Rice mills still stack sacks by hand at the end of the packing line. It is heavy, dusty work, and hard to staff. They need a palletizing robot arm with a gripper that takes one sack at a time from a roller table and builds stacks on pallets standing anywhere around it. The sacks are woven, porous and sag in the middle. If air or power fails, a gripped sack must stay held. Some buyers will later fit other tools, which work tilted. The arm runs indoors at 0 to 40 °C in rice dust. Its controller stands in a separate cabinet supplied by others.

| Target or limit | Value |
|---|---|
| Yearly volume | 300 |
| Load on the tool flange, gripper included | 120 kg |
| Reach to the wrist's centre | 3,058 mm |
| Sack, lying | 30 kg, 700 × 450 × 150 mm; other goods of that outline up to 60 kg |
| Sack centres on the pallets | 1.7 to 2.5 m from the robot's axis |
| Undersides of the layers | 150 to 1,850 mm above the floor |
| Fall of a sack onto its layer, beside laid sacks | 300 mm at most |
| Rate | 400 sacks an hour |
| Turning range | 180° each way, with a mechanical stop beyond |
| Tilt of the flange with other tools | 30° from hanging, any direction |
| Tool flange | ISO 9409-1-125-6-M10 |
| Roller table | six rollers, 50 mm across, 600 mm long, 100 mm pitch; gaps open from both sides and 150 mm deep; ends clear |
| Air | 0.6 MPa |
| Floor space for the foot | 1.5 × 1.5 m |
| Mass on the floor | 2,500 kg |
| Works cost without controller | €45,000 |

---

**What the stack asks of the arm**

The sack rests 609 mm below the flange, and the flange is 225 below the wrist's centre. With a fall of about 245, the wrist stands 1,079 above the underside of the layer being laid: 1,229 to 2,929 above the floor.

The links are 1,150 and, from elbow to wrist, √(1,590² + 300²) = 1,618. With the shoulder 325 out from the turning axis and the lower arm at its 76° limit, reach is 325 + 1,150 sin 76° + 1,618 = 3,059.

Bolted to the floor, the shoulder would be 650 high. The wrist's place over the far top sack would then lie √(2,175² + 2,279²) = 3,150 away, beyond the links' 2,768. A 1,200 pedestal raises the shoulder to 1,850 and brings every place within range.

**Six axes, motors above the elbow**

A four-axis arm with parallel links keeps the gripper level and costs less, but it cannot tilt a tool. I take six axes in series.

Three wrist motors of 10.4 kg each at the wrist would add 31 × 9.81 × 1.6 = 490 N m at the elbow. They sit above the elbow instead and drive three concentric shafts through the forearm. The price is more gears: spur pairs at the rear, spiral mitre pairs and one more spur pair in the wrist.

**Torque, axis by axis**

Each rated or peak figure is motor torque × ratio × 0.78.

| Axis | Holding load, N m | Rated / peak, N m | Speed, °/s |
|---|---|---|---|
| S, turning | none | 3,930 / 9,840 | 125 |
| L, shoulder | 7,200 (estimate) | 7,530 / 18,660 | 115 |
| U, elbow | 4,430 (estimate) | 5,050 / 12,640 | 125 |
| R, forearm roll | 750 | 1,040 / 2,600 | 182 |
| B, wrist bend | 750 | 1,040 / 2,600 | 175 |
| T, tool turn | 70 | 640 / 1,600 | 265 |

R and B hold 70 kg at 0.745 m and a 50 kg gripper at about 0.48 m: 750 N m, before the wrist's own weight. T holds 70 kg lying 0.1 m off centre.

At full reach, arm and load make roughly 9 kN m at the shoulder, more than L's rating. A 24 kN gas balancer there has a lever of 0.248 m and returns 6.0 kN m. The 7,200 N m left to L belongs to the arm leaning fully back, where that lever is only 0.115 m. That costs less than a larger motor and reducer. Its pins, 45 across in 42CrMo4, see 24,000 × 45 / 8,946 = 121 MPa, against a yield of about 650; fatigue at the seat's edge and the lock groove is still to be calculated.

Two-stage cycloidal reducers carry each link on their own main bearings, so there is no second bearing to align.

**Castings for the limbs**

At 300 a year, patterns pay for themselves, and the cost aim rules out weldments with many cut and fitted pieces. Turret, lower arm, elbow casing, wrist base and bend housing are sand-cast in ductile iron, the base in cast iron. They have drafted walls and mostly 4 mm of stock on machined faces. Pilots that line up gears are held to 0.03 to 0.05 of play; those in the iron gear housings are ground.

The forearm is aluminium A356-T6, because its weight hangs on two axes. At the rear of its 141/119 tube, about 2.7 kN m with the tool stretched out gives 2,700 / 136 cm³ = 20 MPa, against about 60 in fatigue.

The pedestal is welded from 457 pipe, four gussets and S235 plate, its top ground after welding. At full reach the overturning moment is about 11 kN m. Weight alone resists with 2,000 × 9.81 × 0.65 = 12.8 kN m, too little once the arm brakes. Ballast for twice the moment would break the mass limit, so sixteen M20 anchors hold the 1,300 floor plate, if the buyer's concrete suits them, which must be asked.

**A stop beyond a full turn**

A fixed post would take (40 + 36) / 305 rad, or 14°, out of the turn. A dog under the turret therefore pushes a sliding shuttle, which lets it go 4 mm past half a turn each way. Then a stainless tube folds: (200 + 15) kN × 34 mm = 7.3 kJ, against 7.2 kJ at full reach, load and speed. If a fault leaves the drive pushing, its peak without gear losses adds 9,840 / (0.78 × 0.305) = 41 kN, or 1.4 kJ, and this tube falls short. Before release it must be made longer, to fold by 7,200 / (215 − 41) = 41 mm and a margin for scatter, and with it the keeper that backs it and the shuttle's slot in the base. A folded tube is cheap to renew. L and U meet rubber buffers 2° beyond their range. Whether these, 40 across and 15 thick, can stop the arm at speed must be worked out before release.

**Getting under a sagging sack**

Suction leaks through woven cloth, and side clamps let the middle sag. Tines go underneath, between the rollers: fingers 20 wide in gaps of 50.

One fork across the whole width would swing its tips 605 below its pivot. To clear laid sacks, the sack would fall 605 + 150 − 369 = 386. Two half forks reach 460, so it falls 241. Long and short tines face each other, and the long ones end 8 from the middle.

The load, 70 kg at 1.5 g with 240 N from the press plate, is 1,270 N. If all of it lands 0.23 m inside one jaw's pivot, that is 290 N m. A cylinder straight on the 90 mm crank would need 3.2 kN; bore 63 gives 1.56 kN at 0.5 MPa. A rocker and links bring the knee about 3° past centre against a stop, so the load itself keeps the jaw shut without air.

The gripper is mostly laser-cut plate and sawn bar in aluminium, with steel rockers and links. This needs no tooling and saves payload.

**Bought parts**

Motors, reducers, balancer, mitre gears, bearings, cylinders, valves and connectors are bought. S and U share one motor and the wrist axes another, which helps the cost.

**Cables that turn with the arm**

Cables and air hoses rise loose and greased through the hollow S axis. Half a turn over about 500 is 360° a metre; the cables bear 386. They climb the outside of the lower arm in clamps. A free loop feeds the gripper and limits R to ±20°, B to −100 to 0° and T to −60 to 230°. The gripper is the same both ways round, so T needs only 180°.

**Building and servicing it**

The pedestal is anchored first. Base, S reducer and turret go on as one unit, then lower arm, elbow, balancer and forearm. The wrist is shimmed on the bench and plugs onto splines. Gripper, clamps and harness follow. Grease ports are reached from outside. A hatch gives access to the encoder cell, and a spare cell keeps the turn counts during the change.

**Check against the brief**

| Target | Verdict |
|---|---|
| 120 kg at the flange | To be tested; static torques fit by estimate, but L's 4% is too thin to count as shown, reducer bearing ratings to be confirmed |
| Reach 3,058 | Met: 3,059 |
| Sack size; goods to 60 kg | Size met: 464 between the aprons' screw heads, 171 under those of the raised press plate. 60 kg leaves 10 kg spare if the gripper weighs 50; to be weighed |
| Pallet places and layers | Met: L −12 to 63°, B −82 to −12° |
| Fall | Met: 241 plus a few mm of clearance |
| 400 an hour | To be tested; estimate 8 s a sack, or 450 |
| Turning range and stop | Range met; stop not yet, as the tube is too short with the drive pushing; the new tube's fold to be tested |
| Tilt 30° | Met by the bare arm: B 120 of 130° with the forearm level; not with this hose loop, so such tools need a freer one |
| Tool flange | Met |
| Roller table | Fits as drawn: 15 each side of a finger, but only 3 between apron and rollers, so the buyer must give the table's tolerances, or the scallops be cut wider; tips sweep 91 below the tine tops |
| Hold without air or power | To be tested; toggles and motor brakes provide it |
| Air 0.6 MPa | Met: jaws use 0.5, press 0.3 |
| Floor space | Met: 1.3 × 1.3 m |
| Mass | About 2,000 kg by estimate; to be weighed |
| Dust, 0 to 40 °C | To be tested; reducers and motor shafts are sealed, but the jaws' 6004 pivot bearings are not specified with seals; they must be ordered as 6004-2RS, of the same size |
| 300 a year | Processes chosen for it |
| €45,000 | Not costed, and due before release; shared motors, castings, balancer and plate gripper serve it |

Weak spots: L has only 4% in hand at its worst place, by estimate: weighed parts and the balancer's force at that length must settle it, or its motor grow. Cable twist has 7% on a rough length; a twisting test must bear it out, or the free run be lengthened. The wrist axes have no hard stops, so the cabinet's supplier must confirm safe limits in the controller. A crush tube serves once. The model printed below does not yet have the changes named above: it still shows the short tube with its keeper and slot, and the 6004 bearings without specified seals.

design.py (build123d, millimetres) builds the pieces and their assembly, and ends with product, the parts list, where each made piece names the folder of its shop programs. Part 1 of 6:

FILE: design.py
"""Six-axis sack palletizer, 120 kg, 3058 reach, on a welded pedestal, with a pneumatic fork gripper."""
import math
from bisect import bisect
from functools import cache
from itertools import accumulate
from typing import NamedTuple

from build123d import *


# Axes
PEDESTAL_H = 1200
SHOULDER_X, SHOULDER_Z = 325, 650
ARM_L, ELBOW_OFFSET, FOREARM_L, FLANGE_L = 1150, 300, 1590, 225
RANGES = {"S": (-180, 180), "L": (-60, 76), "U": (-86, 90), "R": (-360, 360), "B": (-130, 130), "T": (-360, 360)}
DRESSED = {"R": (-20, 20), "B": (-100, 0), "T": (-60, 230)}  # the controller's soft limits with this gripper: within them its hose pack neither kinks nor pulls taut
POSE = {"S": -50, "L": -6, "U": -19, "R": 0, "B": -77, "T": 52}

# Shop sizes
STOCK, DRAFT, TOWER_DRAFT, LEAD = 4, 1.5, 1.05, 0.8
TIGHT, SNUG, FLOAT = 0.02, 0.01, 0.02  # interference of a hub and of a bearing ring; clearance of a ring that slides in its seat
SLIP, PLAY = 0.04, 0.05  # clearance of a hub that slips on, and of a turned fit
MOTOR_PLAY, PILOT_PLAY = 0.03, 0.04  # of the pilots that line up gears and bearings: an input gear stands within 0.035 of its reducer's axis
HUB_PLAY = 0.2  # of those that only guide a link or a tube into place
PITCH = {3: 0.5, 4: 0.7, 5: 0.8, 6: 1, 8: 1.25, 10: 1.5, 12: 1.75, 16: 2, 20: 2.5}
CLEAR = {3: 3.4, 4: 4.5, 5: 5.5, 6: 6.6, 8: 9, 10: 11, 12: 13.5, 16: 17.5, 20: 22}
HEAD = {3: 5.5, 4: 7, 5: 8.5, 6: 10, 8: 13, 10: 16, 12: 18, 16: 24, 20: 30}  # ISO 4762
SINK = {6: 11, 8: 15, 10: 18, 12: 20, 16: 26, 20: 40}
BEARINGS = {"6002": (15, 32, 9), "6004": (20, 42, 12), "6005": (25, 47, 12), "6006": (30, 55, 13), "6007": (35, 62, 14), "6008": (40, 68, 15), "6009": (45, 75, 16), "6206": (30, 62, 16),
            "6803": (17, 26, 5), "6806": (30, 42, 7), "6807": (35, 47, 7), "6911": (55, 80, 13), "BS2-2207": (35, 72, 28)}
KEY_W, KEY_SUNK, KEY_L, KEY_ROOM = 6, 3.5, 20, 2.8  # DIN 6885 A 6 x 6 x 20, for shafts of 18 to 22
SET_SCREW_L = {6: 6, 8: 16}  # ISO 4026
CLIPS = {12: (11.5, 15, 1, 1.1), 68: (71, 60, 2.5, 2.65)}  # DIN 471 and 472: groove, free edge, thickness, groove width
WASHERS = {6: (6.6, 22, 2), 8: (8.4, 16, 1.6), 10: (10.5, 20, 2), 20: (20, 28, 1)}  # ISO 7094, ISO 7089 twice, and a DIN 988 shim
CORD, GROOVE, GROOVE_W = 3, 2.4, 4  # O-rings, squeezed 20%
GASKET_T, GASKET_GAP = 1, 0.8
PLUG_M, PLUG_L = 10, 8  # DIN 908 grease plugs, M10 x 1
TAPER_M, TAPER_L = 8, 8  # DIN 906 grease plugs, M8 x 1
BUFFER_D, BUFFER_H, BUFFER_STUD_L, OVERRUN = 40, 15, 20, 2  # the stops of L and U meet their rubber buffers so many degrees beyond the range
ZERO_D, ZERO_L = 6, 8  # a two-pin gauge enters a hole on each side of a joint only at its zero
CUP_D, CUP_L = 60, 9  # DIN 443 core plugs

# Pedestal
FLOOR_W, FLOOR_T, FLOOR_R = 1300, 40, 70
ANCHOR_STEP, ANCHOR_D = 300, 22
COLUMN_D, COLUMN_WALL = 457.2, 12.7  # 18 inch pipe
TOP_W, TOP_T, TOP_VENT = 660, 24.5, 200  # ground from 25 plate
GUSSET_T, GUSSET_FOOT, GUSSET_TOP = 20, 440, 325
COLUMN_L = PEDESTAL_H - FLOOR_T - TOP_T

# Base
FOOT_L, FOOT_W, FOOT_T = 580, 520, 45
FOOT_BOLTS = ((255, 175), (195, 225))
DRUM_R, DRUM_H, DRUM_ROOM_R = 238, 236, 208
WEB_Z0, WEB_Z1 = 146, 181
TUNNEL_X, TUNNEL_W, TUNNEL_H = -355, 286, 255
TUNNEL_STEP, HANGER_Y, HANGER_SCREWS = -112, -34, [(-35, 40), (35, 40)]
NOSE_X, NOSE_W, NOSE_H = 284, 90, 185
NOSE_SCREW, RELIEF_L, RELIEF_W, RELIEF_H = (263, 0), 200, 14, 16
# A dog under the turret pushes a shuttle along the keeper's slot, so that S is stopped only beyond half a turn each way, by a tube that folds up and is then renewed.
# At full reach, load and speed S holds 7.2 kJ: a tube takes 200 kN over 34 of its length, and the shuttle's friction 15 kN more. Post, dog and the keeper's screws each bear 300 kN or more.
STOP_R, DOG_D, DOG_Z0, DOG_Z1, DOG_SEAT_Z, DOG_GRIP, DOG_BOSS_W, DOG_BOSS_L = 305, 40, 298, 369, 322, 53, 70, 90
SHUTTLE_W, SHUTTLE_L, SHUTTLE_T, SHUTTLE_H, SHUTTLE_TRAVEL, SHUTTLE_GAP = 55, 72, 16, 75, 42, 0.4
SHUTTLE_POST_W, SHUTTLE_POST_L, SHUTTLE_ROOT = 42, 36, 4
CRUSH_D, CRUSH_WALL, CRUSH_L = 30, 4, 54
RIB_L, RIB_W, RIB_Z, SLOT_L, SLOT_R = 258, 86, 260, 240, 7
KEEPER_L, KEEPER_W, KEEPER_T, KEEPER_END_L, KEEPER_END_W = 278, 90, 35, 39, 70
BOX_W, BOX_H, BOX_L, BOX_WALL, BOX_Z = 270, 240, 92, 7, 132
BOX_SCREW = (120, 105)
HATCH_L, HATCH_W, HATCH_T, HATCH_Z, HATCH_SUNK, HATCH_WAY, HATCH_SCREW = 176, 68, 2, 46, 3, (148, 44, 9), (80, 28)  # in the box's far side, beside the back-up cell
BLANK_M, BLANK_D, BLANK_AT = 25, 32, (6, 32)  # a spare cable entry in its near side
EARTH_AT, EARTH_NUT_H = (80, 60), 6
TUBE_D, TUBE_BORE, TUBE_L, TUBE_RIM_D, TUBE_RIM_T = 125, 113, 228, 148, 5
LINER_BORE, LINER_WALL, LINER_Z, LINER_LIP = 90, 4, 138, 12
S_GREASE_R, S_GREASE_Z, S_GREASE_RING = 145, 162, 12
SEAL_D, SEAL_T = 150, 12

# Turret
DISC_R, DISC_Z, DECK_R, DECK_Z0, DECK_Z1 = 255, 290, 272, 336, 393
PAD_Z, GEAR_ROOM_Z = 385, 355
S_MODULE, S_PINION_TEETH, S_GEAR_TEETH, S_MOTOR_ANGLE = 3, 22, 88, 120
S_GEAR_Z, S_GEAR_W, S_PINION_L = 309, 28, 72
S_MOTOR_R = S_MODULE * (S_PINION_TEETH + S_GEAR_TEETH) / 2
BARREL_R, L_SEAT_Y, MOTOR_Y = 200, -38, 100
PIVOT_X, PIVOT_Z, PIVOT_R, PIN_FACE_Y = 400, 408, 63, -280
DECK_PLAN = ((0, 0, DECK_R), (365, -175, 45), (405, 40, 45))
LIFT_Z, LIFT_STEP, LIFT_PADS = 362, 40, ((-315, 32), (170, 259))  # x and y of the transport brackets' faces, on both sides
UPRIGHT = ((100, 345, 25), (492, 345, 60), (492, 660, 100), (325, 780, 100), (135, 660, 100))
UPRIGHT_POCKET = ((130, 396, 18), (335, 396, 18), (335, 462, 18), (230, 488, 60), (152, 590, 14))

# Lower arm: rows of (along, rear, front, outer side, inner side, fullness, parting)
ARM_PARTING, ARM_WALL = -135, 13
SHOULDER_HUB_R, ELBOW_HUB_R = 186, 158
ARM_ROWS = [(*row, ARM_PARTING) for row in (
    (-186, -186, 186, -186, -86, 6), (40, -182, 186, -187, -86, 6), (200, -135, 186, -192, -84, 5), (400, -98, 182, -195, -76, 4.5),
    (650, -88, 174, -195, -74, 4.5), (880, -92, 160, -195, -80, 4.5), (1020, -132, 160, -197, -86, 5), (1120, -156, 160, -199, -86, 6),
    (1308, -156, 160, -199, -86, 6))]
ARM_CORE_HOLES = ((42, 330), (40, 600), (36, 790))
RECESS_R, RECESS_Y = 122, -160
PIN_X, PIN_Z = 75, 690
L_STOP_W, L_STOP_LEAN = 50, (97, 112)  # the rear and the front lug, and where on the balancer's boss they strike
U_STOP_Y, U_STOP_TOP = -59, -37

# Balancer
BALANCER_Y, EYE_IN, EYE_OUT = -325, 40, 33
LOWER_EYE_D, UPPER_EYE_D, CAP_T = 124, 102, 12
CYLINDER_D, CYLINDER_L, ROD_D, ROD_L = 96, 530, 68, 570
PIN_D, PIN_L, PIN_COLLAR_D, PIN_GROOVE_D, PIN_GROOVE_W = 45, 55, 48, 41, 9

# Casing and forearm, along the forearm from the elbow axis
U_SEAT_Y = -35
PLATE_X, GEARBOX_X, FOREARM_X, BARREL_X = 150, 170, 300, 1230
CASING_PLAN = ((0, 0, 154), (105, -25, 105), (272, 95, 72), (290, 200, 45), (205, 215, 35), (125, 199, -45))
CASING_POCKET = ((140, -72, 16), (312, 72, 30), (308, 142, 20), (96, 124, 12), (152, 60, 60))
HAUNCH_AT, HAUNCH = (175, 235), ((0, 5), (155, 5), (155, 24), (104, 44, 100), (58, 110), (0, 110))  # its axis and half section
U_STRIKERS, STRIKER_H = ((245, 92, 40), (-184, 49, 28)), 70  # bosses that meet the lower arm's buffers
GEARBOX_ROWS = [(GEARBOX_X - STOCK, -146, 146, -140, 164, (3, 5), 0), (235, -146, 146, -140, 164, (3, 5), 0), (275, -138, 138, -134, 150, (2.4, 3), 0), (FOREARM_X + STOCK, -124, 124, -124, 124, 2, 0)]
WRIST_MODULE, PINION_TEETH, WHEEL_TEETH, SIDE_TEETH, FACE_W = 2, 40, 50, 62, 14
WHEEL_X = {"T": 174, "B": 192, "R": 210}
MOTOR_ANGLE = {"R": -49, "B": 49, "T": 180}
WRIST_MOTOR_R = WRIST_MODULE * (PINION_TEETH + WHEEL_TEETH) / 2
PINION_L, PINION_HUB_D = WHEEL_X["R"] + FACE_W - WHEEL_X["T"], 42
PLATE_PLAN = ((138, -142, 24), (138, 142, 24), (-70, 142, 60), (-164, 78, 40), (-164, -78, 40), (-70, -142, 60))
PLATE_SCREWS = [(x, side * y) for x, y in ((126, 48), (-22, 130), (-95, 106), (-134, 76)) for side in (1, -1)]
PLATE_DOWELS, PLATE_DOWEL_D = [(127, 0), (-60, 122)], 8
DOWEL_SLOT_L, DOWEL_SLOT_W, DOWEL_SLOT_DEPTH = 10, PLATE_DOWEL_D + PILOT_PLAY, 12  # the first dowel places the motor plate; the second, in a slot, only keeps it from turning
ROOT_D, ROOT_T, ROOT_PCD, SPIGOT_D, SPIGOT_L = 240, 22, 212, 110, 6
NECK_D, SLEEVE_D, TUBE_OUT_D, TUBE_IN_D, TIP_D, TIP_T = 172, 152, 141, 119, 188, 16

# The wrist's three shafts, one inside the other: outside, bore, seats, rear end, front end
SHAFTS = {"R": (60, 47, 55, 257, 1254), "B": (38, 26, 35, 208, 1390), "T": (19, 0, 17, 175, 1355)}
# B and T have steady bearings at their middle: T whirls at over 6000 rpm, and turns 2520. Each is in two lengths, as the lathe takes 1000
STEADY = {"B": "6807", "T": "6803"}
R_SHOULDERS = (316, 1210)
SPLINES = {"R": (66, 20), "B": (41, 18), "T": (19, 15), "mitre": (47, 11)}  # teeth and length, centred on their tips
SPLINE_MODULE, RUN_OUT, PILOT_L, SHAFT_GAP = 0.8, 10, 10, 2  # involute splines with the gear hob's 20 degrees
# Each wheel's hub runs in a sealed bearing in the next, and the last in the motor plate: bearing and rear face
WHEEL_BEARINGS, END_FLOAT = {"plate": ("6806", 163), "T": ("6005", 193), "B": ("6009", 218)}, 0.2

# Wrist, about the wrist centre
COVER_D, COVER_Y, COVER_T, COVER_PCD, CROWN_D, CROWN_H = 220, -112, 12, 196, 174, 11
CHAMBER_R, BARREL_OUT_R, B_SEAT_Y = 76, 85, 90
WRIST_FLANGE_T = 16
# The neck holds a cartridge with the B quill and the T spindle, built on the bench; back from the wrist centre
CARTRIDGE_D, CARTRIDGE_NOSE, CARTRIDGE_SEAT, CARTRIDGE_FACE, CARTRIDGE_T, CARTRIDGE_PCD = 88, 75, 160, 200, 7, 100
QUILL_Z, NEEDLE_D, NEEDLE_L, THRUST_D, THRUST_T = 50, 26, 12, 35, 4
NECK_ROWS = [(-212, -70, 70, -70, 70, 2, 0), (-180, -68, 68, -63, 63, 2.2, 0), (-142, -64, 64, -54, 54, 2.5, 0), (-50, -62, 62, -52, 52, 2.5, 0)]
LAY_Z, T_SEAT_Z = -WRIST_MODULE * SIDE_TEETH, -172
SIDE_Y0, SIDE_FLOOR_Y, SIDE_GEAR_Y, SIDE_Y1, SIDE_COVER_T = 135, 153, 165, 185, 6
SIDE_PLAN = ((0, 0, 100), (0, LAY_Z, 86))
SIDE_ROOM_R, SIDE_SCREW_R = 67, 77
MITRES = {"large": (2.5, 32, 12, 40, 54, 80), "small": (2.5, 20, 11, 20, 34, 42)}  # module, teeth, face, bore, hub, back
SPIRAL, SPACER_T = 20, 2  # at this spiral angle each gear is pushed against its shim or spacer, whichever way it turns
MITRE_END, MITRE_KEY = 19.5, 31  # of the small gears' shafts, from the apex
CROSS_END_Y, LAY_BEARING_Y, SIDE_HUB_Y, MITRE_ROOM_D = -60, 47, 156, 58
# Each side gear slips on its key. An end screw clamps it against a spacer and the bearing's inner ring, and draws that ring home
SIDE_SPACERS, SIDE_HUB_D, SIDE_WASHER_D, SIDE_WASHER_T, CLAMP_GAP, PULLER_PCD = {"6004": 26, "6206": 36}, 36, 32, 4, 0.5, 80
RETAINERS, RETAINER_T = {"6004": (66, 38, 57), "6206": (86, 56, 76)}, 2  # outside, bore and screw circle
TOOL_D, TOOL_T, TOOL_PILOT_D, TOOL_PCD, DOWEL_D = 160, 20, 80, 125, 10  # ISO 9409-1-125-6-M10

# Gripper, from the flange face
ADAPTER_D, ADAPTER_BORE, ADAPTER_H, ADAPTER_TOP, ADAPTER_PCD = 178, 146, 130, 14, 162
TABLE_L, TABLE_W, TABLE_T = 508, 260, 15
TABLE_Z = -ADAPTER_H - TABLE_T
END_X, END_T = 238, 16
EDGE_STOCK = 1.5  # left on a cut edge that a plate is screwed by, and milled off square
JAW_Y, JAW_Z, JAW_OPEN = 250, -240, 50
SWING_X, SWING_T, CRANK_T, CRANK_R, JAW_HUB_R, JAW_SHAFT_D = 215, 20, 20, 90, 27, 25
BAR_L, BAR_W, BAR_H, BAR_Z = 630, 25, 40, -155
FINGERS, FINGER_STEP, FINGER_T, FINGER_W, FINGER_L, FINGER_Y = 7, 100, 20, 40, 258, 10
TINE_T, TINE_W, TINE_LONG, TINE_SHORT = 10, 24, 272, 226
APRON_L, APRON_H, APRON_T, SCALLOP_D = 680, 190, 2, 56
# Each cylinder turns a rocker, whose links push the jaw's crank; shut, their knee stands past centre and the rocker on a stop
TOGGLE_X, RAM_AT, ROCKER_AT = 175, (-185, -235), (100, -180)
ROCKER_R, ROCKER_ARM, ROCKER_ANGLE, ROCKER_T, JAW_STOP_Y = 70, 60, 62, 12, 120
LINK_L, LINK_W, LINK_T, CHEEK_T, CHEEK_STRAP, TOGGLE_GAP = 83.2, 24, 6, 12, 28, 0.2
TOGGLE_PIN_D, BUSH_D, CLEVIS_W = 12, 16, 24
RAM_BORE, RAM_STROKE, RAM_W, RAM_L, RAM_EYE_L, RAM_ROD_D = 63, 80, 76, 49, 32, 16  # ISO 21287
PRESS_L, PRESS_W, PRESS_T, PRESS_Z, PRESS_BORE, PRESS_STROKE = 600, 240, 4, -426, 32, 100
GUIDE_L, GUIDE_W, GUIDE_H, GUIDE_STEP = 140, 54, 235, 48

# Clamps and brackets
TRUNK_D, LOOM_D, BRANCH_D, CLAMP_WALL, CLAMP_W, CLAMP_FOOT = 32, 48, 17, 4, 24, 6
RAIL_Y, RAIL_T, RAIL_X, RAIL_Z = -199, 6, -12, (290, 560, 760)
LOOM_X, LOOM_Z, BRANCH_X, BRANCH_Z = -44, (365, 815), -112, (540, 850)
ELBOW_POSTS, ELBOW_POST_L, ELBOW_T = (185, 225), 65, 8
HOSE_PLATE_Y, HOSE_PLATE_T, HOSE_BOSS_X = 87, 8, (420, 630)
BOARD_W, BOARD_H, BOARD_T, BOARD_X, BOARD_HOLE, BOARD_POST = 84, 150, 1.6, -64, (37, 70), 12
CELL_AT, CELL_PEGS = (-24, 20), (10.4, 27.4)
SOCKET_AT, SOCKET_CUT, SOCKET_SCREW = [(28, 40), (28, -14)], (112, 36, 5), (65, 16)  # heavy-duty housings, size 24 B
AIR_AT, SIGNAL_AT, BULKHEAD_M = [(82, -66), (48, -66)], [(8, -66)], 16
REGULATOR_W, REGULATOR_AT = 52, [(8, 58), (-128, 58)]


class Gear(NamedTuple):
    """A turned piece of a drive: rows (diameter, z0, z1) outside and inside, hobbed rows (module, teeth, z0, z1), and a spline or a keyway (width, room) in its bore."""
    outside: list
    inside: list = ()
    hobbed: list = ()
    spline: str = ""
    key: tuple = ()
    grooves: list = ()
    cuts: list = ()


class Motor(NamedTuple):
    """An AC servo motor, from its flange face: the shaft points to +z."""
    square: float
    flange_t: float
    pilot_d: float
    pcd: float
    screw: int
    shaft_d: float
    shaft_l: float
    collar_l: float
    key_w: float
    stator_l: float
    brake_l: float
    encoder_l: float


class Reducer(NamedTuple):
    """A two-stage cycloidal reducer, from the seating face of its case: the carrier's face looks to +z."""
    flange_d: float
    flange_t: float
    pilot_d: float
    pilot_l: float
    pcd: float
    screws: int
    screw: int
    out: float
    hub_d: float
    hub_screw: int
    bore: float
    ratio: int
    body_d: float = 0


MAIN_MOTOR = Motor(180, 18, 114.3, 200, 12, 35, 79, 8, 10, 190, 60, 42)
SHOULDER_MOTOR = MAIN_MOTOR._replace(stator_l=236)
WRIST_MOTOR = Motor(130, 12, 110, 145, 8, 24, 73, WHEEL_X["T"] - PLATE_X, 8, 123, 45, 32)
MOTORS = {"Main": (MAIN_MOTOR, "SU"), "Shoulder": (SHOULDER_MOTOR, "L"), "Wrist": (WRIST_MOTOR, "RBT")}
MOTOR_OF = {axis: motor for motor, axes in MOTORS.values() for axis in axes}
REDUCERS = {
    "S": Reducer(470, 28, 400, 12, 440, 16, 12, 115, 320, 16, 130, 36, 400),
    "L": Reducer(372, 30, 318, 45, 350, 16, 12, 82, 300, 16, 44, 201, 328),
    "U": Reducer(295, 28, 240, 42, 272, 16, 12, 75, 226, 12, 44, 185, 250),
    "R": Reducer(190, 115, 120, 5, 166, 16, 8, 138, 186, 8, 66, 93),
    "B": Reducer(168, 41, 130, 20, 150, 24, 6, 49, 112, 10, 56, 93),
    "T": Reducer(164, 31, 124, 16, 144, 16, 6, 36, 120, 8, 36, 57)}


def polar(r, angle):
    return r * math.cos(math.radians(angle)), r * math.sin(math.radians(angle))


def offset_by(about, r, angle):
    return tuple(a + b for a, b in zip(about, polar(r, angle)))


def heading(start, finish):
    return math.degrees(math.atan2(finish[1] - start[1], finish[0] - start[0]))


def swung(x, y, angle):
    return polar(math.hypot(x, y), heading((0, 0), (x, y)) + angle)


def ring(pcd, count, about=(0, 0), start=0.5):
    return [offset_by(about, pcd / 2, 360 * (k + start) / count) for k in range(count)]


def quad(x, y):
    return [(x, y), (-x, y), (-x, -y), (x, -y)]


def clusters(inner, outer, step):
    """Three groups of seven screws, in two rows: one group on each post of a carrier."""
    return [polar(r, post + step * (k - (count - 1) / 2)) for post in (30, 150, 270) for r, count in ((inner, 3), (outer, 4)) for k in range(count)]


def up(z, x=0, y=0):
    return Plane((x, y, z), (1, 0, 0), (0, 0, 1))


def down(z, x=0, y=0):
    return Plane((x, y, z), (1, 0, 0), (0, 0, -1))


def near(y, x=0, z=0):
    return Plane((x, y, z), (1, 0, 0), (0, -1, 0))


def far(y, x=0, z=0):
    return Plane((x, y, z), (1, 0, 0), (0, 1, 0))


def front(x, y=0, z=0):
    return Plane((x, y, z), (0, -1, 0), (1, 0, 0))


def rear(x, y=0, z=0):
    return Plane((x, y, z), (0, -1, 0), (-1, 0, 0))


def outline(corners):
    """A face through corners (x, y) or (x, y, radius)."""
    points, spans = [Vector(*c[:2]) for c in corners], []
    for k, (corner, p) in enumerate(zip(corners, points)):
        a, b = (points[k - 1] - p).normalized(), (points[(k + 1) % len(points)] - p).normalized()
        r, half = corner[2] if len(corner) > 2 else 0, math.radians(a.get_angle(b)) / 2
        spans.append((p + a * (r / math.tan(half)), p + (a + b).normalized() * (r / math.sin(half) - r), p + b * (r / math.tan(half))) if r else (p,))
    return closed(spans)


def belt(wheels):
    """The face inside a belt laid anticlockwise round wheels (x, y, radius); a negative radius presses it inward."""
    normals = []
    for (x0, y0, r0), (x1, y1, r1) in zip(wheels, (*wheels[1:], wheels[0])):
        normals.append(math.degrees(math.atan2(y1 - y0, x1 - x0) - math.acos((r0 - r1) / math.hypot(x1 - x0, y1 - y0))))
    spans = []
    for k, (x, y, r) in enumerate(wheels):
        sweep = (normals[k] - normals[k - 1]) % math.copysign(360, r)
        spans.append([Vector(x, y) + Vector(*polar(r, normals[k - 1] + sweep * f)) for f in (0, 0.5, 1)])
    return closed(spans)


def closed(spans):
    edges = []
    for span, following in zip(spans, (*spans[1:], spans[0])):
        if len(span) > 1:
            edges.append(Edge.make_three_point_arc(*span))
        if (following[0] - span[-1]).length > 1e-6:
            edges.append(Edge.make_line(span[-1], following[0]))
    face = Face(Wire(edges))
    return face if face.normal_at().Z > 0 else -face


def oblong(length, width, radius=0, x=0, y=0):
    return outline([(x + u, y + v, radius) for u, v in quad(length / 2, width / 2)])


def disc(d, x=0, y=0):
    return Face(Wire.make_circle(d / 2, up(0, x, y)))


def track(wheels, grow=0.0):
    """The face inside an O-ring's centre line, which runs round one wheel or several."""
    grown = [(x, y, r + grow) for x, y, r in wheels]
    return belt(grown) if len(grown) > 1 else disc(2 * grown[0][2], *grown[0][:2])


def hexagon(flats):
    return outline(ring(flats / math.cos(math.pi / 6), 6, start=0))


def pad(face, z0, z1, on=Plane.XY, mode=Mode.ADD, taper=0):
    """Extrudes a face from z0 to z1 above a plane."""
    return extrude(on.offset(z0) * face, amount=abs(z1 - z0), dir=on.z_dir * math.copysign(1, z1 - z0), taper=taper, mode=mode)


def spin(profile, on=Plane.XY, mode=Mode.ADD):
    """Revolves corners (r, z) or (r, z, radius) about a plane's normal."""
    return revolve(Plane(on.origin, on.x_dir, -on.y_dir) * outline(profile), Axis(on.origin, on.z_dir), mode=mode)


def blend(piece, radius):
    """Rounds the edges where the last feature meets the rest."""
    fillet(piece.edges(Select.NEW), radius)


def stepped(outside, inside=(), edge=0.5):
    """The half section of a turned piece, from rows (diameter, z0, z1) that rise along z, with its outer corners chamfered."""
    inside = inside or [(0, outside[0][1], outside[-1][2])]
    points = [Vector(d / 2, z) for d, *span in outside for z in span] + [Vector(d / 2, z) for d, *span in inside for z in span][::-1]
    profile = []
    for k, p in enumerate(points):
        a, b = points[k - 1] - p, points[(k + 1) % len(points)] - p
        size = min(edge, 0.4 * a.length, 0.4 * b.length) if p.X and b.cross(a).Z > 0 else 0
        profile += [p + a.normalized() * size, p + b.normalized() * size] if size else [p]
    return [(p.X, p.Y) for p in profile]


def slab(face, below, above, edge, on=Plane.XY):
    """A cast wall, drafted both ways from its plane, with rounded edges."""
    with BuildPart() as wall:
        pad(face, 0, above, taper=DRAFT)
        pad(-face, 0, -below, taper=DRAFT)
        levels = wall.edges().group_by(Axis.Z)
        fillet(levels[0] + levels[-1], edge)
    return on * wall.part


def drafted(face, z0, z1, edge=0, on=Plane.XY, reach=600):
    """A cast plate that stands in the mould: its two faces fall away from the parting at y = 0."""
    fall = reach * math.tan(math.radians(1.1))
    with BuildPart() as plate:
        pad(face, z0 - 1, z1 + 1)
        pad(outline([(0, z0), (reach, z0 + fall), (reach, z1 - fall), (0, z1), (-reach, z1 - fall), (-reach, z0 + fall)]), -reach, reach, Plane.YZ, Mode.INTERSECT)
        if edge:
            fillet([e for e in plate.edges() if e.bounding_box().size.Y > 1], edge)
    return on * plate.part


def lying(side, on):
    """A round casting whose axis lies in the parting: its side (r, z), with drafted stock on both ends."""
    (r0, z0), (r1, z1) = side[0], side[-1]
    with BuildPart() as barrel:
        spin([(0, z0 - 10), (r0, z0 - 10), *side[1:-1], *[(r1, z1)] * (side[-2][0] != r1), (r1, z1 + 10), (0, z1 + 10)])
        add(drafted(oblong(400, 400), z0 - 5, z1 + 5), mode=Mode.INTERSECT)
    return on * barrel.part


def section(x, y0, y1, z0, z1, n, mid, slope):
    """The outline across X at x: y0 to y1 wide at height mid, z0 to z1 high. n: 2 an ellipse, 6 nearly square. Both halves lean in by the draft."""
    y, half, edges = (y0 + y1) / 2, (y1 - y0) / 2, []
    for high, power in zip((z1 - mid, z0 - mid), n):
        lean = min(slope * abs(high), 0.6 * half)
        turns = [k * math.pi / 400 for k in range(401)]
        rise = [abs(math.sin(t)) ** (2 / power) if 0 < k < 400 else 0 for k, t in enumerate(turns)]
        fine = [Vector(x, y + (half - lean * r) * math.copysign(abs(math.cos(t)) ** (2 / power), math.cos(t)), mid + high * r) for t, r in zip(turns, rise)]
        run = [0, *accumulate((b - a).length for a, b in zip(fine, fine[1:]))]
        spots = [(bisect(run, s := run[-1] * k / 12) - 1, s) for k in range(1, 12)]
        points = [fine[0], *(fine[i] + (fine[i + 1] - fine[i]) * ((s - run[i]) / (run[i + 1] - run[i])) for i, s in spots), fine[-1]]
        ways = [Vector(0, -lean, way * high).normalized() * (run[-1] / 12) for way in (1, -1)]
        edges.append(Edge.make_spline(points, ways, parameters=list(range(13)), scale=False))
    return Wire(edges)


def rounded(row, depth, how):
    """Rows that close an end over depth: a "dome", or a "hub" about Z."""
    x, y0, y1, z0, z1, n, mid = row
    y, rows = (y0 + y1) / 2, []
    for f in (0.12, 0.2, 0.3, 0.4, 0.5, 0.6, 0.7, 0.8, 0.87, 0.93, 0.97, 0.99, 1):
        fz = f if how == "dome" else 1 - (1 - f) ** 4 * 1.3
        rows.append((x + depth * (1 - math.sqrt(1 - f * f)), y + (y0 - y) * f, y + (y1 - y) * f, mid + (z0 - mid) * fz, mid + (z1 - mid) * fz, n, mid))
    return rows


def even(rows):
    """Rows at even steps, on curves that pass through the given ones and never overshoot them."""
    flat = [(*r[:5], *(r[5] if isinstance(r[5], tuple) else (r[5], r[5])), r[6]) for r in rows]
    steps = [math.hypot(b[0] - a[0], max(abs(v - u) for u, v in zip(a[1:5], b[1:5]))) for a, b in zip(flat, flat[1:])]
    rates = [[(v - u) / h for u, v in zip(a, b)] for a, b, h in zip(flat, flat[1:], steps)]
    slopes = [rates[0], *([2 * p * q / (p + q) if p * q > 0 else 0 for p, q in zip(a, b)] for a, b in zip(rates, rates[1:])), rates[-1]]
    out, count = [], min(max(round(sum(steps) / 15), 10), 56)
    for i in range(count):
        s, k = i * sum(steps) / (count - 1), 0
        while k < len(steps) - 1 and s > steps[k]:
            s, k = s - steps[k], k + 1
        t, h = s / steps[k], steps[k]
        r = [(1 + 2 * t) * (1 - t) ** 2 * a + t * (1 - t) ** 2 * h * p + t * t * (3 - 2 * t) * b + t * t * (t - 1) * h * q for a, b, p, q in zip(flat[k], flat[k + 1], slopes[k], slopes[k + 1])]
        out.append((*r[:5], (r[5], r[6]), r[7]))
    return out


def body(rows, on=Plane.XY, start=None, end=None):
    """A smooth casting along X through rows (x, y0, y1, z0, z1, n, mid); start and end are (depth, how) of a closed end."""
    rows = even([*(rounded(rows[0], *start) if start else rows[:1]), *rows[1:-1], *(rounded(rows[-1], -end[0], end[1])[::-1] if end else rows[-1:])])
    beside = [(rows[max(k - 1, 0)], rows[min(k + 1, len(rows) - 1)]) for k in range(len(rows))]
    steep = [min(math.hypot(1, max(abs(b[1] - a[1]), abs(b[2] - a[2])) / (b[0] - a[0])), 4) for a, b in beside]
    return Solid.make_loft([on * section(*r, math.tan(math.radians(2 * DRAFT)) * s) for r, s in zip(rows, steep)])


CENTRE = [(0, 0)]


class Cut(NamedTuple):
    """A machined feature: it goes depth into a face at each point, and clears what stands up to stock above that face."""
    name: str
    kind: str
    face: Plane
    size: object
    depth: float
    at: list = CENTRE
    stock: float = 0
    pitch: float = 0
    root: float = 0


def faced(name, face, d, at=CENTRE, stock=3 * STOCK, depth=0):
    return Cut(name, "face", face, d, depth, at, stock)


def seat(name, face, d, depth, at=CENTRE):
    """A fitted bore with a flat floor and a lead-in."""
    return Cut(name, "seat", face, d, depth, at)


def bearing_seat(name, face, bearing, depth=0, at=CENTRE, fit=-SNUG):
    return seat(name, face, BEARINGS[bearing][1] + fit, depth or BEARINGS[bearing][2], at)


def seal_groove(face, wheels):
    return Cut("O-ring groove", "groove", face, wheels, GROOVE)


def land(name, face, length, width, radius, at=CENTRE, stock=3 * STOCK, depth=0, root=0):
    """An oblong flat; root is the radius between its floor and its walls."""
    return Cut(name, "land", face, (length, width, radius), depth, at, stock, root=root)


def drilled(name, face, d, depth, at=CENTRE, stock=0):
    return Cut(name, "drill", face, d, depth, at, stock)


def sunk(name, face, d, stock, at=CENTRE):
    """A counterbore or spot face whose floor is the face."""
    return Cut(name, "sink", face, d, 0, at, stock)


def reamed(name, face, d, depth, at=CENTRE):
    return Cut(name, "ream", face, d, depth, at)


def tapped(name, face, m, depth, at=CENTRE, pitch=0):
    return Cut(name, "tap", face, m, depth, at, 0, pitch or PITCH[m])


def keyseat(d, z):
    """For a parallel key in a shaft along Z."""
    return land("keyseat", Plane((d / 2, 0, z), (0, 0, 1), (1, 0, 0)), KEY_L, KEY_W, KEY_W / 2, stock=3, depth=KEY_SUNK)


def set_screw_hole(outside_d, bore, z):
    """Through a hub's wall, square to its key."""
    return tapped("set screw", far(outside_d / 2, z=z), 6, (outside_d - bore) / 2 + 3)


def grease_port(face, depth, stock=12):
    return [sunk("grease plug face", face, 18, stock), drilled("grease way", face, PLUG_M - 1, depth), tapped("grease plug", face, PLUG_M, PLUG_L + 3, pitch=1)]


def taper_port(face, depth):
    return [drilled("taper plug", face, TAPER_M - 1, depth), tapped("taper plug", face, TAPER_M, TAPER_L + 3, pitch=1)]


def zero_hole(face):
    return reamed("zeroing hole", face, ZERO_D, ZERO_L)


def cutter(cut):
    """The room that one such feature leaves, below the XY plane."""
    top, z = cut.stock, -cut.depth
    if cut.kind in ("land", "flank"):  # an oblong: cut for its floor, or for its wall on +X
        room = Solid.extrude(Pos(0, 0, z) * oblong(*cut.size), (0, 0, top - z))
        return room.fillet(cut.root, room.edges().group_by(Axis.Z)[0]) if cut.root else room
    if cut.kind in ("boss", "back"):  # a ring: round a spigot, or behind a flange
        return Solid.extrude(Pos(0, 0, z) * (disc(cut.size[1]) - disc(cut.size[0])), (0, 0, top - z))
    if cut.kind == "groove":
        return Solid.extrude(track(cut.size, GROOVE_W / 2) - track(cut.size, -GROOVE_W / 2), (0, 0, z))
    r, point = cut.size / 2, math.tan(math.radians(20))
    if cut.kind == "tap":
        core, floor = r - cut.pitch / 2, z - 2 * cut.pitch
        wall = [(r, top), (r, z), (core, z), (core, floor), (0, floor - core * point)]
    elif cut.kind == "seat" and not top:
        wall = [(r + LEAD, top), (r, -LEAD), (r, z), (0, z)]
    else:
        wall = [(r, top), (r, z), (0, z - r * point * (cut.kind == "drill"))]
    return Solid.revolve(Plane.XZ * outline([(0, top), *wall]), 360, Axis.Z)


def places(face, at=CENTRE, lift=0):
    return [face.location * Pos(x, y, lift) for x, y in at]


def machine(cuts):
    """Faces and seats one by one, then the holes of each kind together."""
    kinds = ("sink", "drill", "tap", "ream")
    for batch in [[cut] for cut in cuts if cut.kind not in kinds] + [[cut for cut in cuts if cut.kind == kind] for kind in kinds]:
        if batch:
            add([place * room for cut, room in zip(batch, map(cutter, batch)) for place in places(cut.face, cut.at)], mode=Mode.SUBTRACT, clean=False)


def flank(module, teeth, backlash, count):
    """(radius, half the tooth's angle) up an involute flank of 20 degrees."""
    pitch_r, alpha = module * teeth / 2, math.radians(20)
    base_r = pitch_r * math.cos(alpha)
    low, high = max(base_r, pitch_r - 1.25 * module), pitch_r + module
    half = (math.pi * module / 2 - backlash) / (2 * pitch_r) + math.tan(alpha) - alpha
    radii = [low + (high - low) * (k / (count - 1)) ** 1.3 for k in range(count)]
    return [(r, math.degrees(half - math.tan(a := math.acos(min(base_r / r, 1))) + a)) for r in radii]


BACKLASH = 0.1


def toothed(module, teeth, backlash=BACKLASH):
    """A spur gear's face, one tooth on +X. Each flank follows its involute in one arc, a coarse one in two."""
    def arcs(points):
        return [Edge.make_three_point_arc(*points[k:k + 3]) for k in range(0, len(points) - 1, 2)]
    side, root_r, step, edges = flank(module, teeth, backlash, 5 if module > 2 else 3), module * (teeth / 2 - 1.25), 360 / teeth, []
    for k in range(teeth):
        rise, fall = ([polar(r, k * step + way * a) for r, a in side] for way in (-1, 1))
        root = [polar(root_r, k * step + a) for a in (-side[0][1], side[0][1], step / 2, step - side[0][1])]
        tooth = [*arcs(rise), Edge.make_three_point_arc(rise[-1], polar(side[-1][0], k * step), fall[-1]), *arcs(fall[::-1])]
        if side[0][0] > root_r + 1e-6:
            tooth = [Edge.make_line(root[0], rise[0]), *tooth, Edge.make_line(fall[0], root[1])]
        edges += [*tooth, Edge.make_three_point_arc(*root[1:])]
    return Face(Wire(edges))


def meshed(angle, wheel_teeth, pinion_teeth):
    """How a pinion is turned that stands at an angle round its wheel."""
    return Rot(0, 0, angle + 180 + (180 + angle * wheel_teeth) / pinion_teeth)


def keyway(bore, z0, z1, width=KEY_W, room=KEY_ROOM):
    reach = bore / 2 + room
    pad(oblong(reach, width, x=reach / 2), z0, z1, mode=Mode.SUBTRACT)


def spline_d(name, height=1.0):
    """The diameter so many modules above a spline's pitch circle: 1 for the shaft's tips, -1 for the hub's bore."""
    return round(SPLINE_MODULE * (SPLINES[name][0] + 2 * height), 1)


def spline_way(name):
    """What is broached out of a hub."""
    return toothed(SPLINE_MODULE * (1 + SLIP / spline_d(name)), SPLINES[name][0], BACKLASH - SLIP)


# Faces that two pieces share, each in the frame of the link that carries it
CASE_FACE = {"S": down(DISC_Z), "L": near(L_SEAT_Y, SHOULDER_X, SHOULDER_Z), "U": near(U_SEAT_Y), "R": front(BARREL_X, z=ELBOW_OFFSET), "B": far(B_SEAT_Y), "T": down(T_SEAT_Z)}
HUB_FACE = {"S": down(DISC_Z - REDUCERS["S"].out), "L": near(L_SEAT_Y - REDUCERS["L"].out), "U": near(U_SEAT_Y - REDUCERS["U"].out, z=ARM_L),
            "R": front(BARREL_X + REDUCERS["R"].out - FOREARM_L), "B": far(B_SEAT_Y + REDUCERS["B"].out), "T": down(T_SEAT_Z - REDUCERS["T"].out + FLANGE_L)}
CASE_SCREWS = {axis: ring(unit.pcd, unit.screws) for axis, unit in REDUCERS.items()}
HUB_SCREWS = {"S": ring(250, 12), "L": clusters(104, 132, 16), "U": clusters(76, 98, 17), "R": ring(164, 12), "B": ring(84, 12), "T": ring(100, 12)}
HUB_GRIP = {"S": 27, "L": 32, "U": 42, "R": WRIST_FLANGE_T - 1, "B": 14, "T": 8}  # metal under the carrier screws' heads
HUB_RING = {"S": 135, "L": 160, "U": 115, "R": 135, "B": 100, "T": 76}  # bores of the O-rings in the carriers' faces
CASE_RING = {axis: unit.pilot_d + 4 for axis, unit in REDUCERS.items()}
ROOT_RING, COVER_RING = 135, 170
S_MOTOR_AT = polar(S_MOTOR_R, S_MOTOR_ANGLE)
MOTOR_FACE = {"S": Plane((*S_MOTOR_AT, PAD_Z), (*polar(1, S_MOTOR_ANGLE), 0), (0, 0, 1)), "L": far(MOTOR_Y, SHOULDER_X, SHOULDER_Z), "U": far(MOTOR_Y)}
MOTOR_SCREWS = ring(MAIN_MOTOR.pcd, 4)
WRIST_MOTOR_AT = {axis: polar(WRIST_MOTOR_R, angle) for axis, angle in MOTOR_ANGLE.items()}
GEAR_ROOM = [WRIST_MOTOR_AT["R"], WRIST_MOTOR_AT["B"], (-10, 64), WRIST_MOTOR_AT["T"], (-10, -64)]
PLATE_SEAL = [(*centre, 58.5) for centre in GEAR_ROOM]
WRIST_MOTOR_SCREWS = [p for centre in WRIST_MOTOR_AT.values() for p in ring(WRIST_MOTOR.pcd, 4, centre)]
BASE_BOLTS = [p for bolt in FOOT_BOLTS for p in quad(*bolt)]
ANCHORS = [(i * ANCHOR_STEP, k * ANCHOR_STEP) for i in range(-2, 3) for k in range(-2, 3) if 2 in (abs(i), abs(k))]
BOX_FACE = rear(TUNNEL_X, z=BOX_Z)
SIDE_SCREWS = [(x, y - LAY_Z * (y > 0)) for x, y in ring(2 * SIDE_SCREW_R, 8)]


def case_seat(axis, rim=14):
    unit, face = REDUCERS[axis], CASE_FACE[axis]
    return [faced(f"{axis} reducer face", face, unit.flange_d + 2 * rim), seat("reducer pilot", face, unit.pilot_d, unit.pilot_l + 2), tapped("reducer screws", face, unit.screw, 2 * unit.screw + 2, CASE_SCREWS[axis])]


def hub_holes(axis, stock):
    m, face = REDUCERS[axis].hub_screw, HUB_FACE[axis].offset(HUB_GRIP[axis])
    return [sunk("carrier screw heads", face, SINK[m], stock, HUB_SCREWS[axis]), drilled("carrier screws", face, CLEAR[m], HUB_GRIP[axis] + 1, HUB_SCREWS[axis])]


def motor_seat(axis, depth=34):
    face = MOTOR_FACE[axis]
    return [faced("motor face", face, 244 if axis == "S" else 256), seat("motor pilot", face, MAIN_MOTOR.pilot_d, depth), tapped("motor screws", face, 12, 20, MOTOR_SCREWS)]


# ---- Pedestal
FLOOR_PLATE_CUTS = [drilled("anchor holes", up(FLOOR_T), ANCHOR_D, FLOOR_T + 1, ANCHORS)]
TOP_PLATE_CUTS = [tapped("base bolts", up(TOP_T), 20, TOP_T + 6, BASE_BOLTS)]


def floor_plate_face():
    return oblong(FLOOR_W, FLOOR_W, FLOOR_R)


def top_plate_face():
    return oblong(TOP_W, TOP_W, 15) - disc(TOP_VENT)


def gusset_face():
    return outline([(COLUMN_D / 2, 0), (GUSSET_FOOT, 0), (GUSSET_TOP, COLUMN_L), (COLUMN_D / 2, COLUMN_L)])


def plate(face, thickness, cuts=()):
    with BuildPart() as piece:
        pad(face, 0, thickness)
        machine(cuts)
    return piece.part


def make_floor_plate():
    return plate(floor_plate_face(), FLOOR_T, FLOOR_PLATE_CUTS)


def make_top_plate():
    return plate(top_plate_face(), TOP_T, TOP_PLATE_CUTS)


def make_gusset():
    return plate(gusset_face(), GUSSET_T)


def make_column():
    return plate(disc(COLUMN_D) - disc(COLUMN_D - 2 * COLUMN_WALL), COLUMN_L)


# ---- Base
@cache
def base_form():
    with BuildPart() as form:
        pad(oblong(FOOT_L, FOOT_W, 22), -STOCK, FOOT_T, taper=DRAFT)
        fillet(form.edges().group_by(Axis.Z)[-1], 4)
        spin([(0, 20), (DRUM_R + 12, 20), (DRUM_R + 12, FOOT_T - 1), (DRUM_R, FOOT_T + 1, 10), (DRUM_R - 5, DRUM_H + STOCK), (0, DRUM_H + STOCK)])
        blend(form, 4)
        add(tower(oblong(211.8, TUNNEL_W, 16, x=TUNNEL_X + 100), -STOCK, TUNNEL_H, 8))
        add(tower(oblong(RIB_W, RIB_L, 10, -STOP_R), TUNNEL_H - 10, RIB_Z + STOCK, 3))
        add(tower(oblong(100, NOSE_W, 18, x=NOSE_X - 50), 20, NOSE_H, 10))
        blend(form, 4)
    return form.part


def tower(face, z0, z1, edge):
    with BuildPart() as boss:
        pad(face, z0, z1, taper=TOWER_DRAFT)
        fillet(boss.edges().group_by(Axis.Z)[-1], edge)
    return boss.part


@cache
def base_room():
    """The reducer's well, the cable room under it and the tunnel to the connector box"""
    r, hole = DRUM_ROOM_R, TUBE_BORE / 2
    with BuildPart() as room:
        spin([(0, -20), (r, -20), (r, WEB_Z0, 20), (hole, WEB_Z0, 12), (hole, WEB_Z1), (r, WEB_Z1, 5), (r, TUNNEL_H + 10), (0, TUNNEL_H + 10)])
        pad(oblong(210, 110, 22, y=-44), -200, 20, BOX_FACE)
        pad(oblong(210, 190, 22, y=-4), TUNNEL_STEP, 20, BOX_FACE)
    return room.part


SLOT_Z, CRUSH_Y = RIB_Z - SHUTTLE_T - SHUTTLE_GAP / 2, SHUTTLE_TRAVEL + SHUTTLE_POST_L / 2
KEEPER_SCREWS = [p for reach in (16, 48, 80) for p in quad(35, reach)]
BASE_PORT = far(DRUM_R - 3, z=S_GREASE_Z)  # the S reducer's lowest point
BASE_CUTS = [
    land("foot", down(0, x=-35), FOOT_L + 170, FOOT_W + 90, 45, stock=STOCK), drilled("base bolts", down(0), CLEAR[20], FOOT_T + 1, BASE_BOLTS), *hub_holes("S", 6),
    faced("rim", up(DRUM_H), 2 * DRUM_R + 8, stock=22), faced("well floor", up(WEB_Z1 - 2), 340, stock=3), seat("carrier pilot", up(WEB_Z1 - 2), REDUCERS["S"].hub_d, WEB_Z1 - 2 - HUB_FACE["S"].origin.Z),
    seat("cable tube rim", up(HUB_FACE["S"].origin.Z), TUBE_RIM_D, TUBE_RIM_T), sunk("bolt faces", up(FOOT_T - 2), SINK[20], 4, BASE_BOLTS),
    land("foot reliefs", down(0), RELIEF_L, 4 * RELIEF_W, 12, [(0, side * (FOOT_W / 2 + RELIEF_W)) for side in (1, -1)], 0, RELIEF_H),
    land("keeper face", up(RIB_Z, -STOP_R), RIB_W + 16, RIB_L + 16, 12, stock=STOCK + 1), land("shuttle slot", up(RIB_Z, -STOP_R), SHUTTLE_W + SHUTTLE_GAP, SLOT_L, SLOT_R, stock=0, depth=RIB_Z - SLOT_Z),
    tapped("keeper screws", up(RIB_Z, -STOP_R), 8, 21, KEEPER_SCREWS), tapped("nose screw", up(NOSE_H), 12, 20, [NOSE_SCREW]), zero_hole(far(DRUM_R - 4, z=DRUM_H - 20)),
    *taper_port(BASE_PORT, BASE_PORT.origin.Y - S_GREASE_R + 4), drilled("grease way", up(HUB_FACE["S"].origin.Z, y=S_GREASE_R), 6, HUB_FACE["S"].origin.Z - S_GREASE_Z),
    Cut("box face", "flank", down(0, TUNNEL_X - 45), (90, TUNNEL_W + 140, 0), TUNNEL_H + 1), tapped("box screws", BOX_FACE, 8, 21, quad(*BOX_SCREW)), tapped("hanger screws", BOX_FACE.offset(TUNNEL_STEP), 8, 14, HANGER_SCREWS),
    tapped("earth stud", BOX_FACE.offset(TUNNEL_STEP), 6, 12, [EARTH_AT])]


def casting(form, room, cuts):
    with BuildPart() as piece:
        add(form, clean=False)
        add(room, mode=Mode.SUBTRACT, clean=False)
        machine(cuts)
    return piece.part


def make_base():
    return casting(base_form(), base_room(), BASE_CUTS)


KEEPER_HEADS = up(KEEPER_T - 8.5)
KEEPER_CUTS = [
    sunk("screw heads", KEEPER_HEADS, SINK[8], 8.5, KEEPER_SCREWS), drilled("screws", KEEPER_HEADS, CLEAR[8], KEEPER_T - 8, KEEPER_SCREWS),
    land("ends", up(KEEPER_T), 28, KEEPER_END_L + 14, 11, quad(KEEPER_END_W / 2 + 14, (KEEPER_L - KEEPER_END_L) / 2 + 7), 0, KEEPER_T + 0.5),
    land("slot", up(KEEPER_T), SHUTTLE_POST_W + 2, 2 * (CRUSH_Y + CRUSH_L), SLOT_R, stock=0, depth=KEEPER_T + 0.5)]
SHUTTLE_CUTS = [
    land("post faces", up(SHUTTLE_T), SHUTTLE_W + 32, 28, 11, ring(SHUTTLE_POST_L + 28, 2), SHUTTLE_H - SHUTTLE_T, root=SHUTTLE_ROOT),
    land("post sides", up(SHUTTLE_T), 24, SHUTTLE_L + 24, 11, ring(SHUTTLE_POST_W + 24, 2, start=0), SHUTTLE_H - SHUTTLE_T)]


def keeper_face():
    return oblong(KEEPER_W, KEEPER_L)


def shuttle_face():
    return oblong(SHUTTLE_W, SHUTTLE_L)


def make_keeper():
    return plate(keeper_face(), KEEPER_T, KEEPER_CUTS)


def make_shuttle():
    """Its long foot runs under the keeper and the crush tubes, and keeps the post upright."""
    return plate(shuttle_face(), SHUTTLE_H, SHUTTLE_CUTS)


def make_crush_tube():
    return plate(disc(CRUSH_D) - disc(CRUSH_D - 2 * CRUSH_WALL), CRUSH_L)


# ---- Turret
SHOULDER, PIVOT = near(0, SHOULDER_X, SHOULDER_Z), near(0, PIVOT_X, PIVOT_Z)


def hollow(face, floor_y):
    """A drafted pocket in a casting's far side."""
    return near(0) * tower(face, -MOTOR_Y, -floor_y, 8)

@cache
def turret_form():
    rim = REDUCERS["L"].flange_d / 2
    with BuildPart() as form:
        add(drafted(belt(DECK_PLAN), DECK_Z0, DECK_Z1, 7))
        add(drafted(disc(2 * DISC_R), DISC_Z - 5.9, DECK_Z0 + 20))
        add(slab(outline(UPRIGHT), 90, 28, 20, near(0)))
        spin([(0, -MOTOR_Y - STOCK), (124, -MOTOR_Y - STOCK), (128, -78, 8), (BARREL_R - 3, -74, 25), (BARREL_R, 0), (BARREL_R - 1, 34), (rim, 34), (rim - 0.5, STOCK - L_SEAT_Y), (0, STOCK - L_SEAT_Y)], SHOULDER)
        blend(form, 10)
        spin([(0, -100), (PIVOT_R - 14, -100, 5), (PIVOT_R - 8, 0), (0, 0)], PIVOT)
        blend(form, 4)
        spin([(0, 0), (PIVOT_R + 4, 0), (PIVOT_R - 2, STOCK - PIN_FACE_Y), (0, STOCK - PIN_FACE_Y)], PIVOT)
        add(slab(oblong(DOG_BOSS_W, 40, 6, STOP_R, DOG_SEAT_Z - STOCK + 20), DOG_BOSS_L / 2, DOG_BOSS_L / 2, 4, near(0)))
        add(slab(oblong(130, 40, 7, -290, LIFT_Z), 35, 35, 4, near(0)))
        add(slab(oblong(96, 58, 14, LIFT_PADS[1][0], LIFT_Z), 262, 262, 4, near(0)))  # with the one before: pads for the transport brackets
        add(hollow(outline(UPRIGHT_POCKET), 2), mode=Mode.SUBTRACT)
        blend(form, 10)
        add(hollow(disc(42, 448, 492), 26), mode=Mode.SUBTRACT)
        blend(form, 10)
    return form.part


def motor_way(pilot_r, seat_y, depth):
    """Half section of the cored room between a reducer and its motor."""
    floor = -seat_y - depth
    return [(0, -MOTOR_Y - 20), (52, -MOTOR_Y - 20), (52, 32 - MOTOR_Y, 5), (pilot_r - 34, 32 - MOTOR_Y, 20), (pilot_r - 10, floor - 26, 20), (pilot_r - STOCK, floor), (pilot_r - STOCK, 20 - seat_y), (0, 20 - seat_y)]


@cache
def turret_room():
    """The gear rooms of both axes, and the cores of the balancer's boss and the stop dog's"""
    r = REDUCERS["S"].pilot_d / 2 - STOCK
    with BuildPart() as room:
        spin([(0, DISC_Z - 30), (r, DISC_Z - 30), (r, GEAR_ROOM_Z - 3, 18), (67, GEAR_ROOM_Z - 3), (67, DECK_Z1 + 20), (0, DECK_Z1 + 20)])
        spin(motor_way(REDUCERS["L"].pilot_d / 2, L_SEAT_Y, REDUCERS["L"].pilot_l), SHOULDER)
        spin([(0, -120), (26, -120), (26, -80, 5), (38, -60, 10), (38, 180, 15), (18, 210, 5), (18, 20 - PIN_FACE_Y), (0, 20 - PIN_FACE_Y)], PIVOT)
        pad(disc(DOG_D - 2 * STOCK, STOP_R), DISC_Z - 30, DOG_Z1 - STOCK)
    return room.part


def pin_seat(face):
    return [faced("pin boss", face, 136), seat("balancer pin", face, PIN_D, PIN_L + 2)]


def pin_lock(x, z, r):
    """A face at r from a balancer pin's axis, on the line of the set screw that stands in its groove"""
    return front(x + r, PIN_FACE_Y + PIN_L / 2, z)


TURRET_PORTS = [up(DECK_Z1 - 6, -150, -40), far(72, SHOULDER_X, SHOULDER_Z + 143), up(PAD_Z, 55, -175)]
GUARD_SCREWS, GUIDE_SCREWS = [(-20, -232), (100, -232)], [(10, -135), (75, -135)]
LUG_FACE, LUG_SCREWS = far(72), [(178, -735), (163, -675), (168, -615)]
LIFT_FACES = [face for x, y in LIFT_PADS for face in (near(-y, x, LIFT_Z), far(y, x, LIFT_Z))]  # the robot is slung from brackets on these four; the lug only steadies it
TURRET_CUP = far(96, PIVOT_X, PIVOT_Z)
CAM_FACE = Plane(Rot(0, 0, -116) * front(DISC_R, z=317).location)  # a screw blanks the hole for a zone switch's cam
TURRET_CUTS = [
    *case_seat("S", 24), faced("seal face", down(GEAR_ROOM_Z), SEAL_D + 16, stock=STOCK), seat("lip seal", down(GEAR_ROOM_Z), SEAL_D, SEAL_T),
    *motor_seat("S", 6), faced("pinion room", MOTOR_FACE["S"], 80, stock=0, depth=MAIN_MOTOR.shaft_l + 2), *grease_port(TURRET_PORTS[0], 40), *grease_port(TURRET_PORTS[2], 40),
    land("bracket land", up(PAD_Z + 1, 15, -175), 170, 210, 12), land("guard land", up(PAD_Z + 1, 140, -245), 170, 80, 12), land("clamping land", up(PAD_Z + 1, 30, 222), 530, 120, 12),
    tapped("bracket screws", up(PAD_Z + 1), 8, 14, GUARD_SCREWS + GUIDE_SCREWS),
    *case_seat("L", 0.5), *pin_seat(PIVOT.offset(-PIN_FACE_Y)), drilled("pin lock", pin_lock(PIVOT_X, PIVOT_Z, 63), CLEAR[8], 23), tapped("pin lock", pin_lock(PIVOT_X, PIVOT_Z, 41), 8, 23),
    *motor_seat("L"), faced("core plug face", TURRET_CUP, 104, stock=34), seat("core plug", TURRET_CUP, CUP_D, CUP_L), *grease_port(TURRET_PORTS[1], 50),
    land("lifting lug land", LUG_FACE, 108, 186, 12, [(145, -680)], stock=36), tapped("lifting lug screws", LUG_FACE, 16, 26, LUG_SCREWS),
    *(cut for face in LIFT_FACES for cut in (land("transport pad", face, 84 if face.origin.X < 0 else 100, 66, 12, stock=STOCK), tapped("transport screws", face, 16, 24, ring(LIFT_STEP, 2, start=0)))),
    land("stop dog face", down(DOG_SEAT_Z, STOP_R), DOG_BOSS_W + 12, DOG_BOSS_L + 12, 12, stock=STOCK + 1), seat("stop dog", down(DOG_SEAT_Z, STOP_R), DOG_D, DOG_Z1 - DOG_SEAT_Z), tapped("stop dog screw", down(DOG_Z1, STOP_R), 12, 20),
    tapped("cam screw", CAM_FACE, 12, 20), zero_hole(far(DISC_R, z=DISC_Z + 22)), zero_hole(front(SHOULDER_X + BARREL_R, z=SHOULDER_Z))]


def make_turret():
    return casting(turret_form(), turret_room(), TURRET_CUTS)


# ---- Lower arm
ALONG_ARM = Plane((0, 0, 0), (0, 0, 1), (0, 1, 0))


def buffer_face(boss, r, angle, y, draft):
    """The drafted cast face whose buffer touches a round boss at (x, z) from the side that angle names."""
    (x, z), (nx, nz) = offset_by(boss, r + BUFFER_H, angle), polar(-1, angle)
    return Plane((x, y, z), (nz, 0, -nx), (nx, math.tan(math.radians(draft)), nz))


L_STOPS = [buffer_face(swung(PIVOT_X - SHOULDER_X, PIVOT_Z - SHOULDER_Z, limit + side * OVERRUN), PIVOT_R, lean, ARM_PARTING - L_STOP_W / 2 + 2, -TOWER_DRAFT)
           for limit, side, lean in zip(RANGES["L"], (-1, 1), L_STOP_LEAN)]
U_STOPS = [buffer_face(offset_by(swung(x, z, limit + side * OVERRUN), ARM_L, 90), r - 3, 90 - side * 90, U_STOP_Y, TOWER_DRAFT) for (x, z, r), limit, side in zip(U_STRIKERS, RANGES["U"], (-1, 1))]


def at_parting(face, along=0, behind=0):
    """A point (x, z) beside a stop's face, where that face meets the parting."""
    p = face.from_local_coords((along, (ARM_PARTING - face.origin.Y) / face.y_dir.Y, -behind))
    return p.X, p.Z
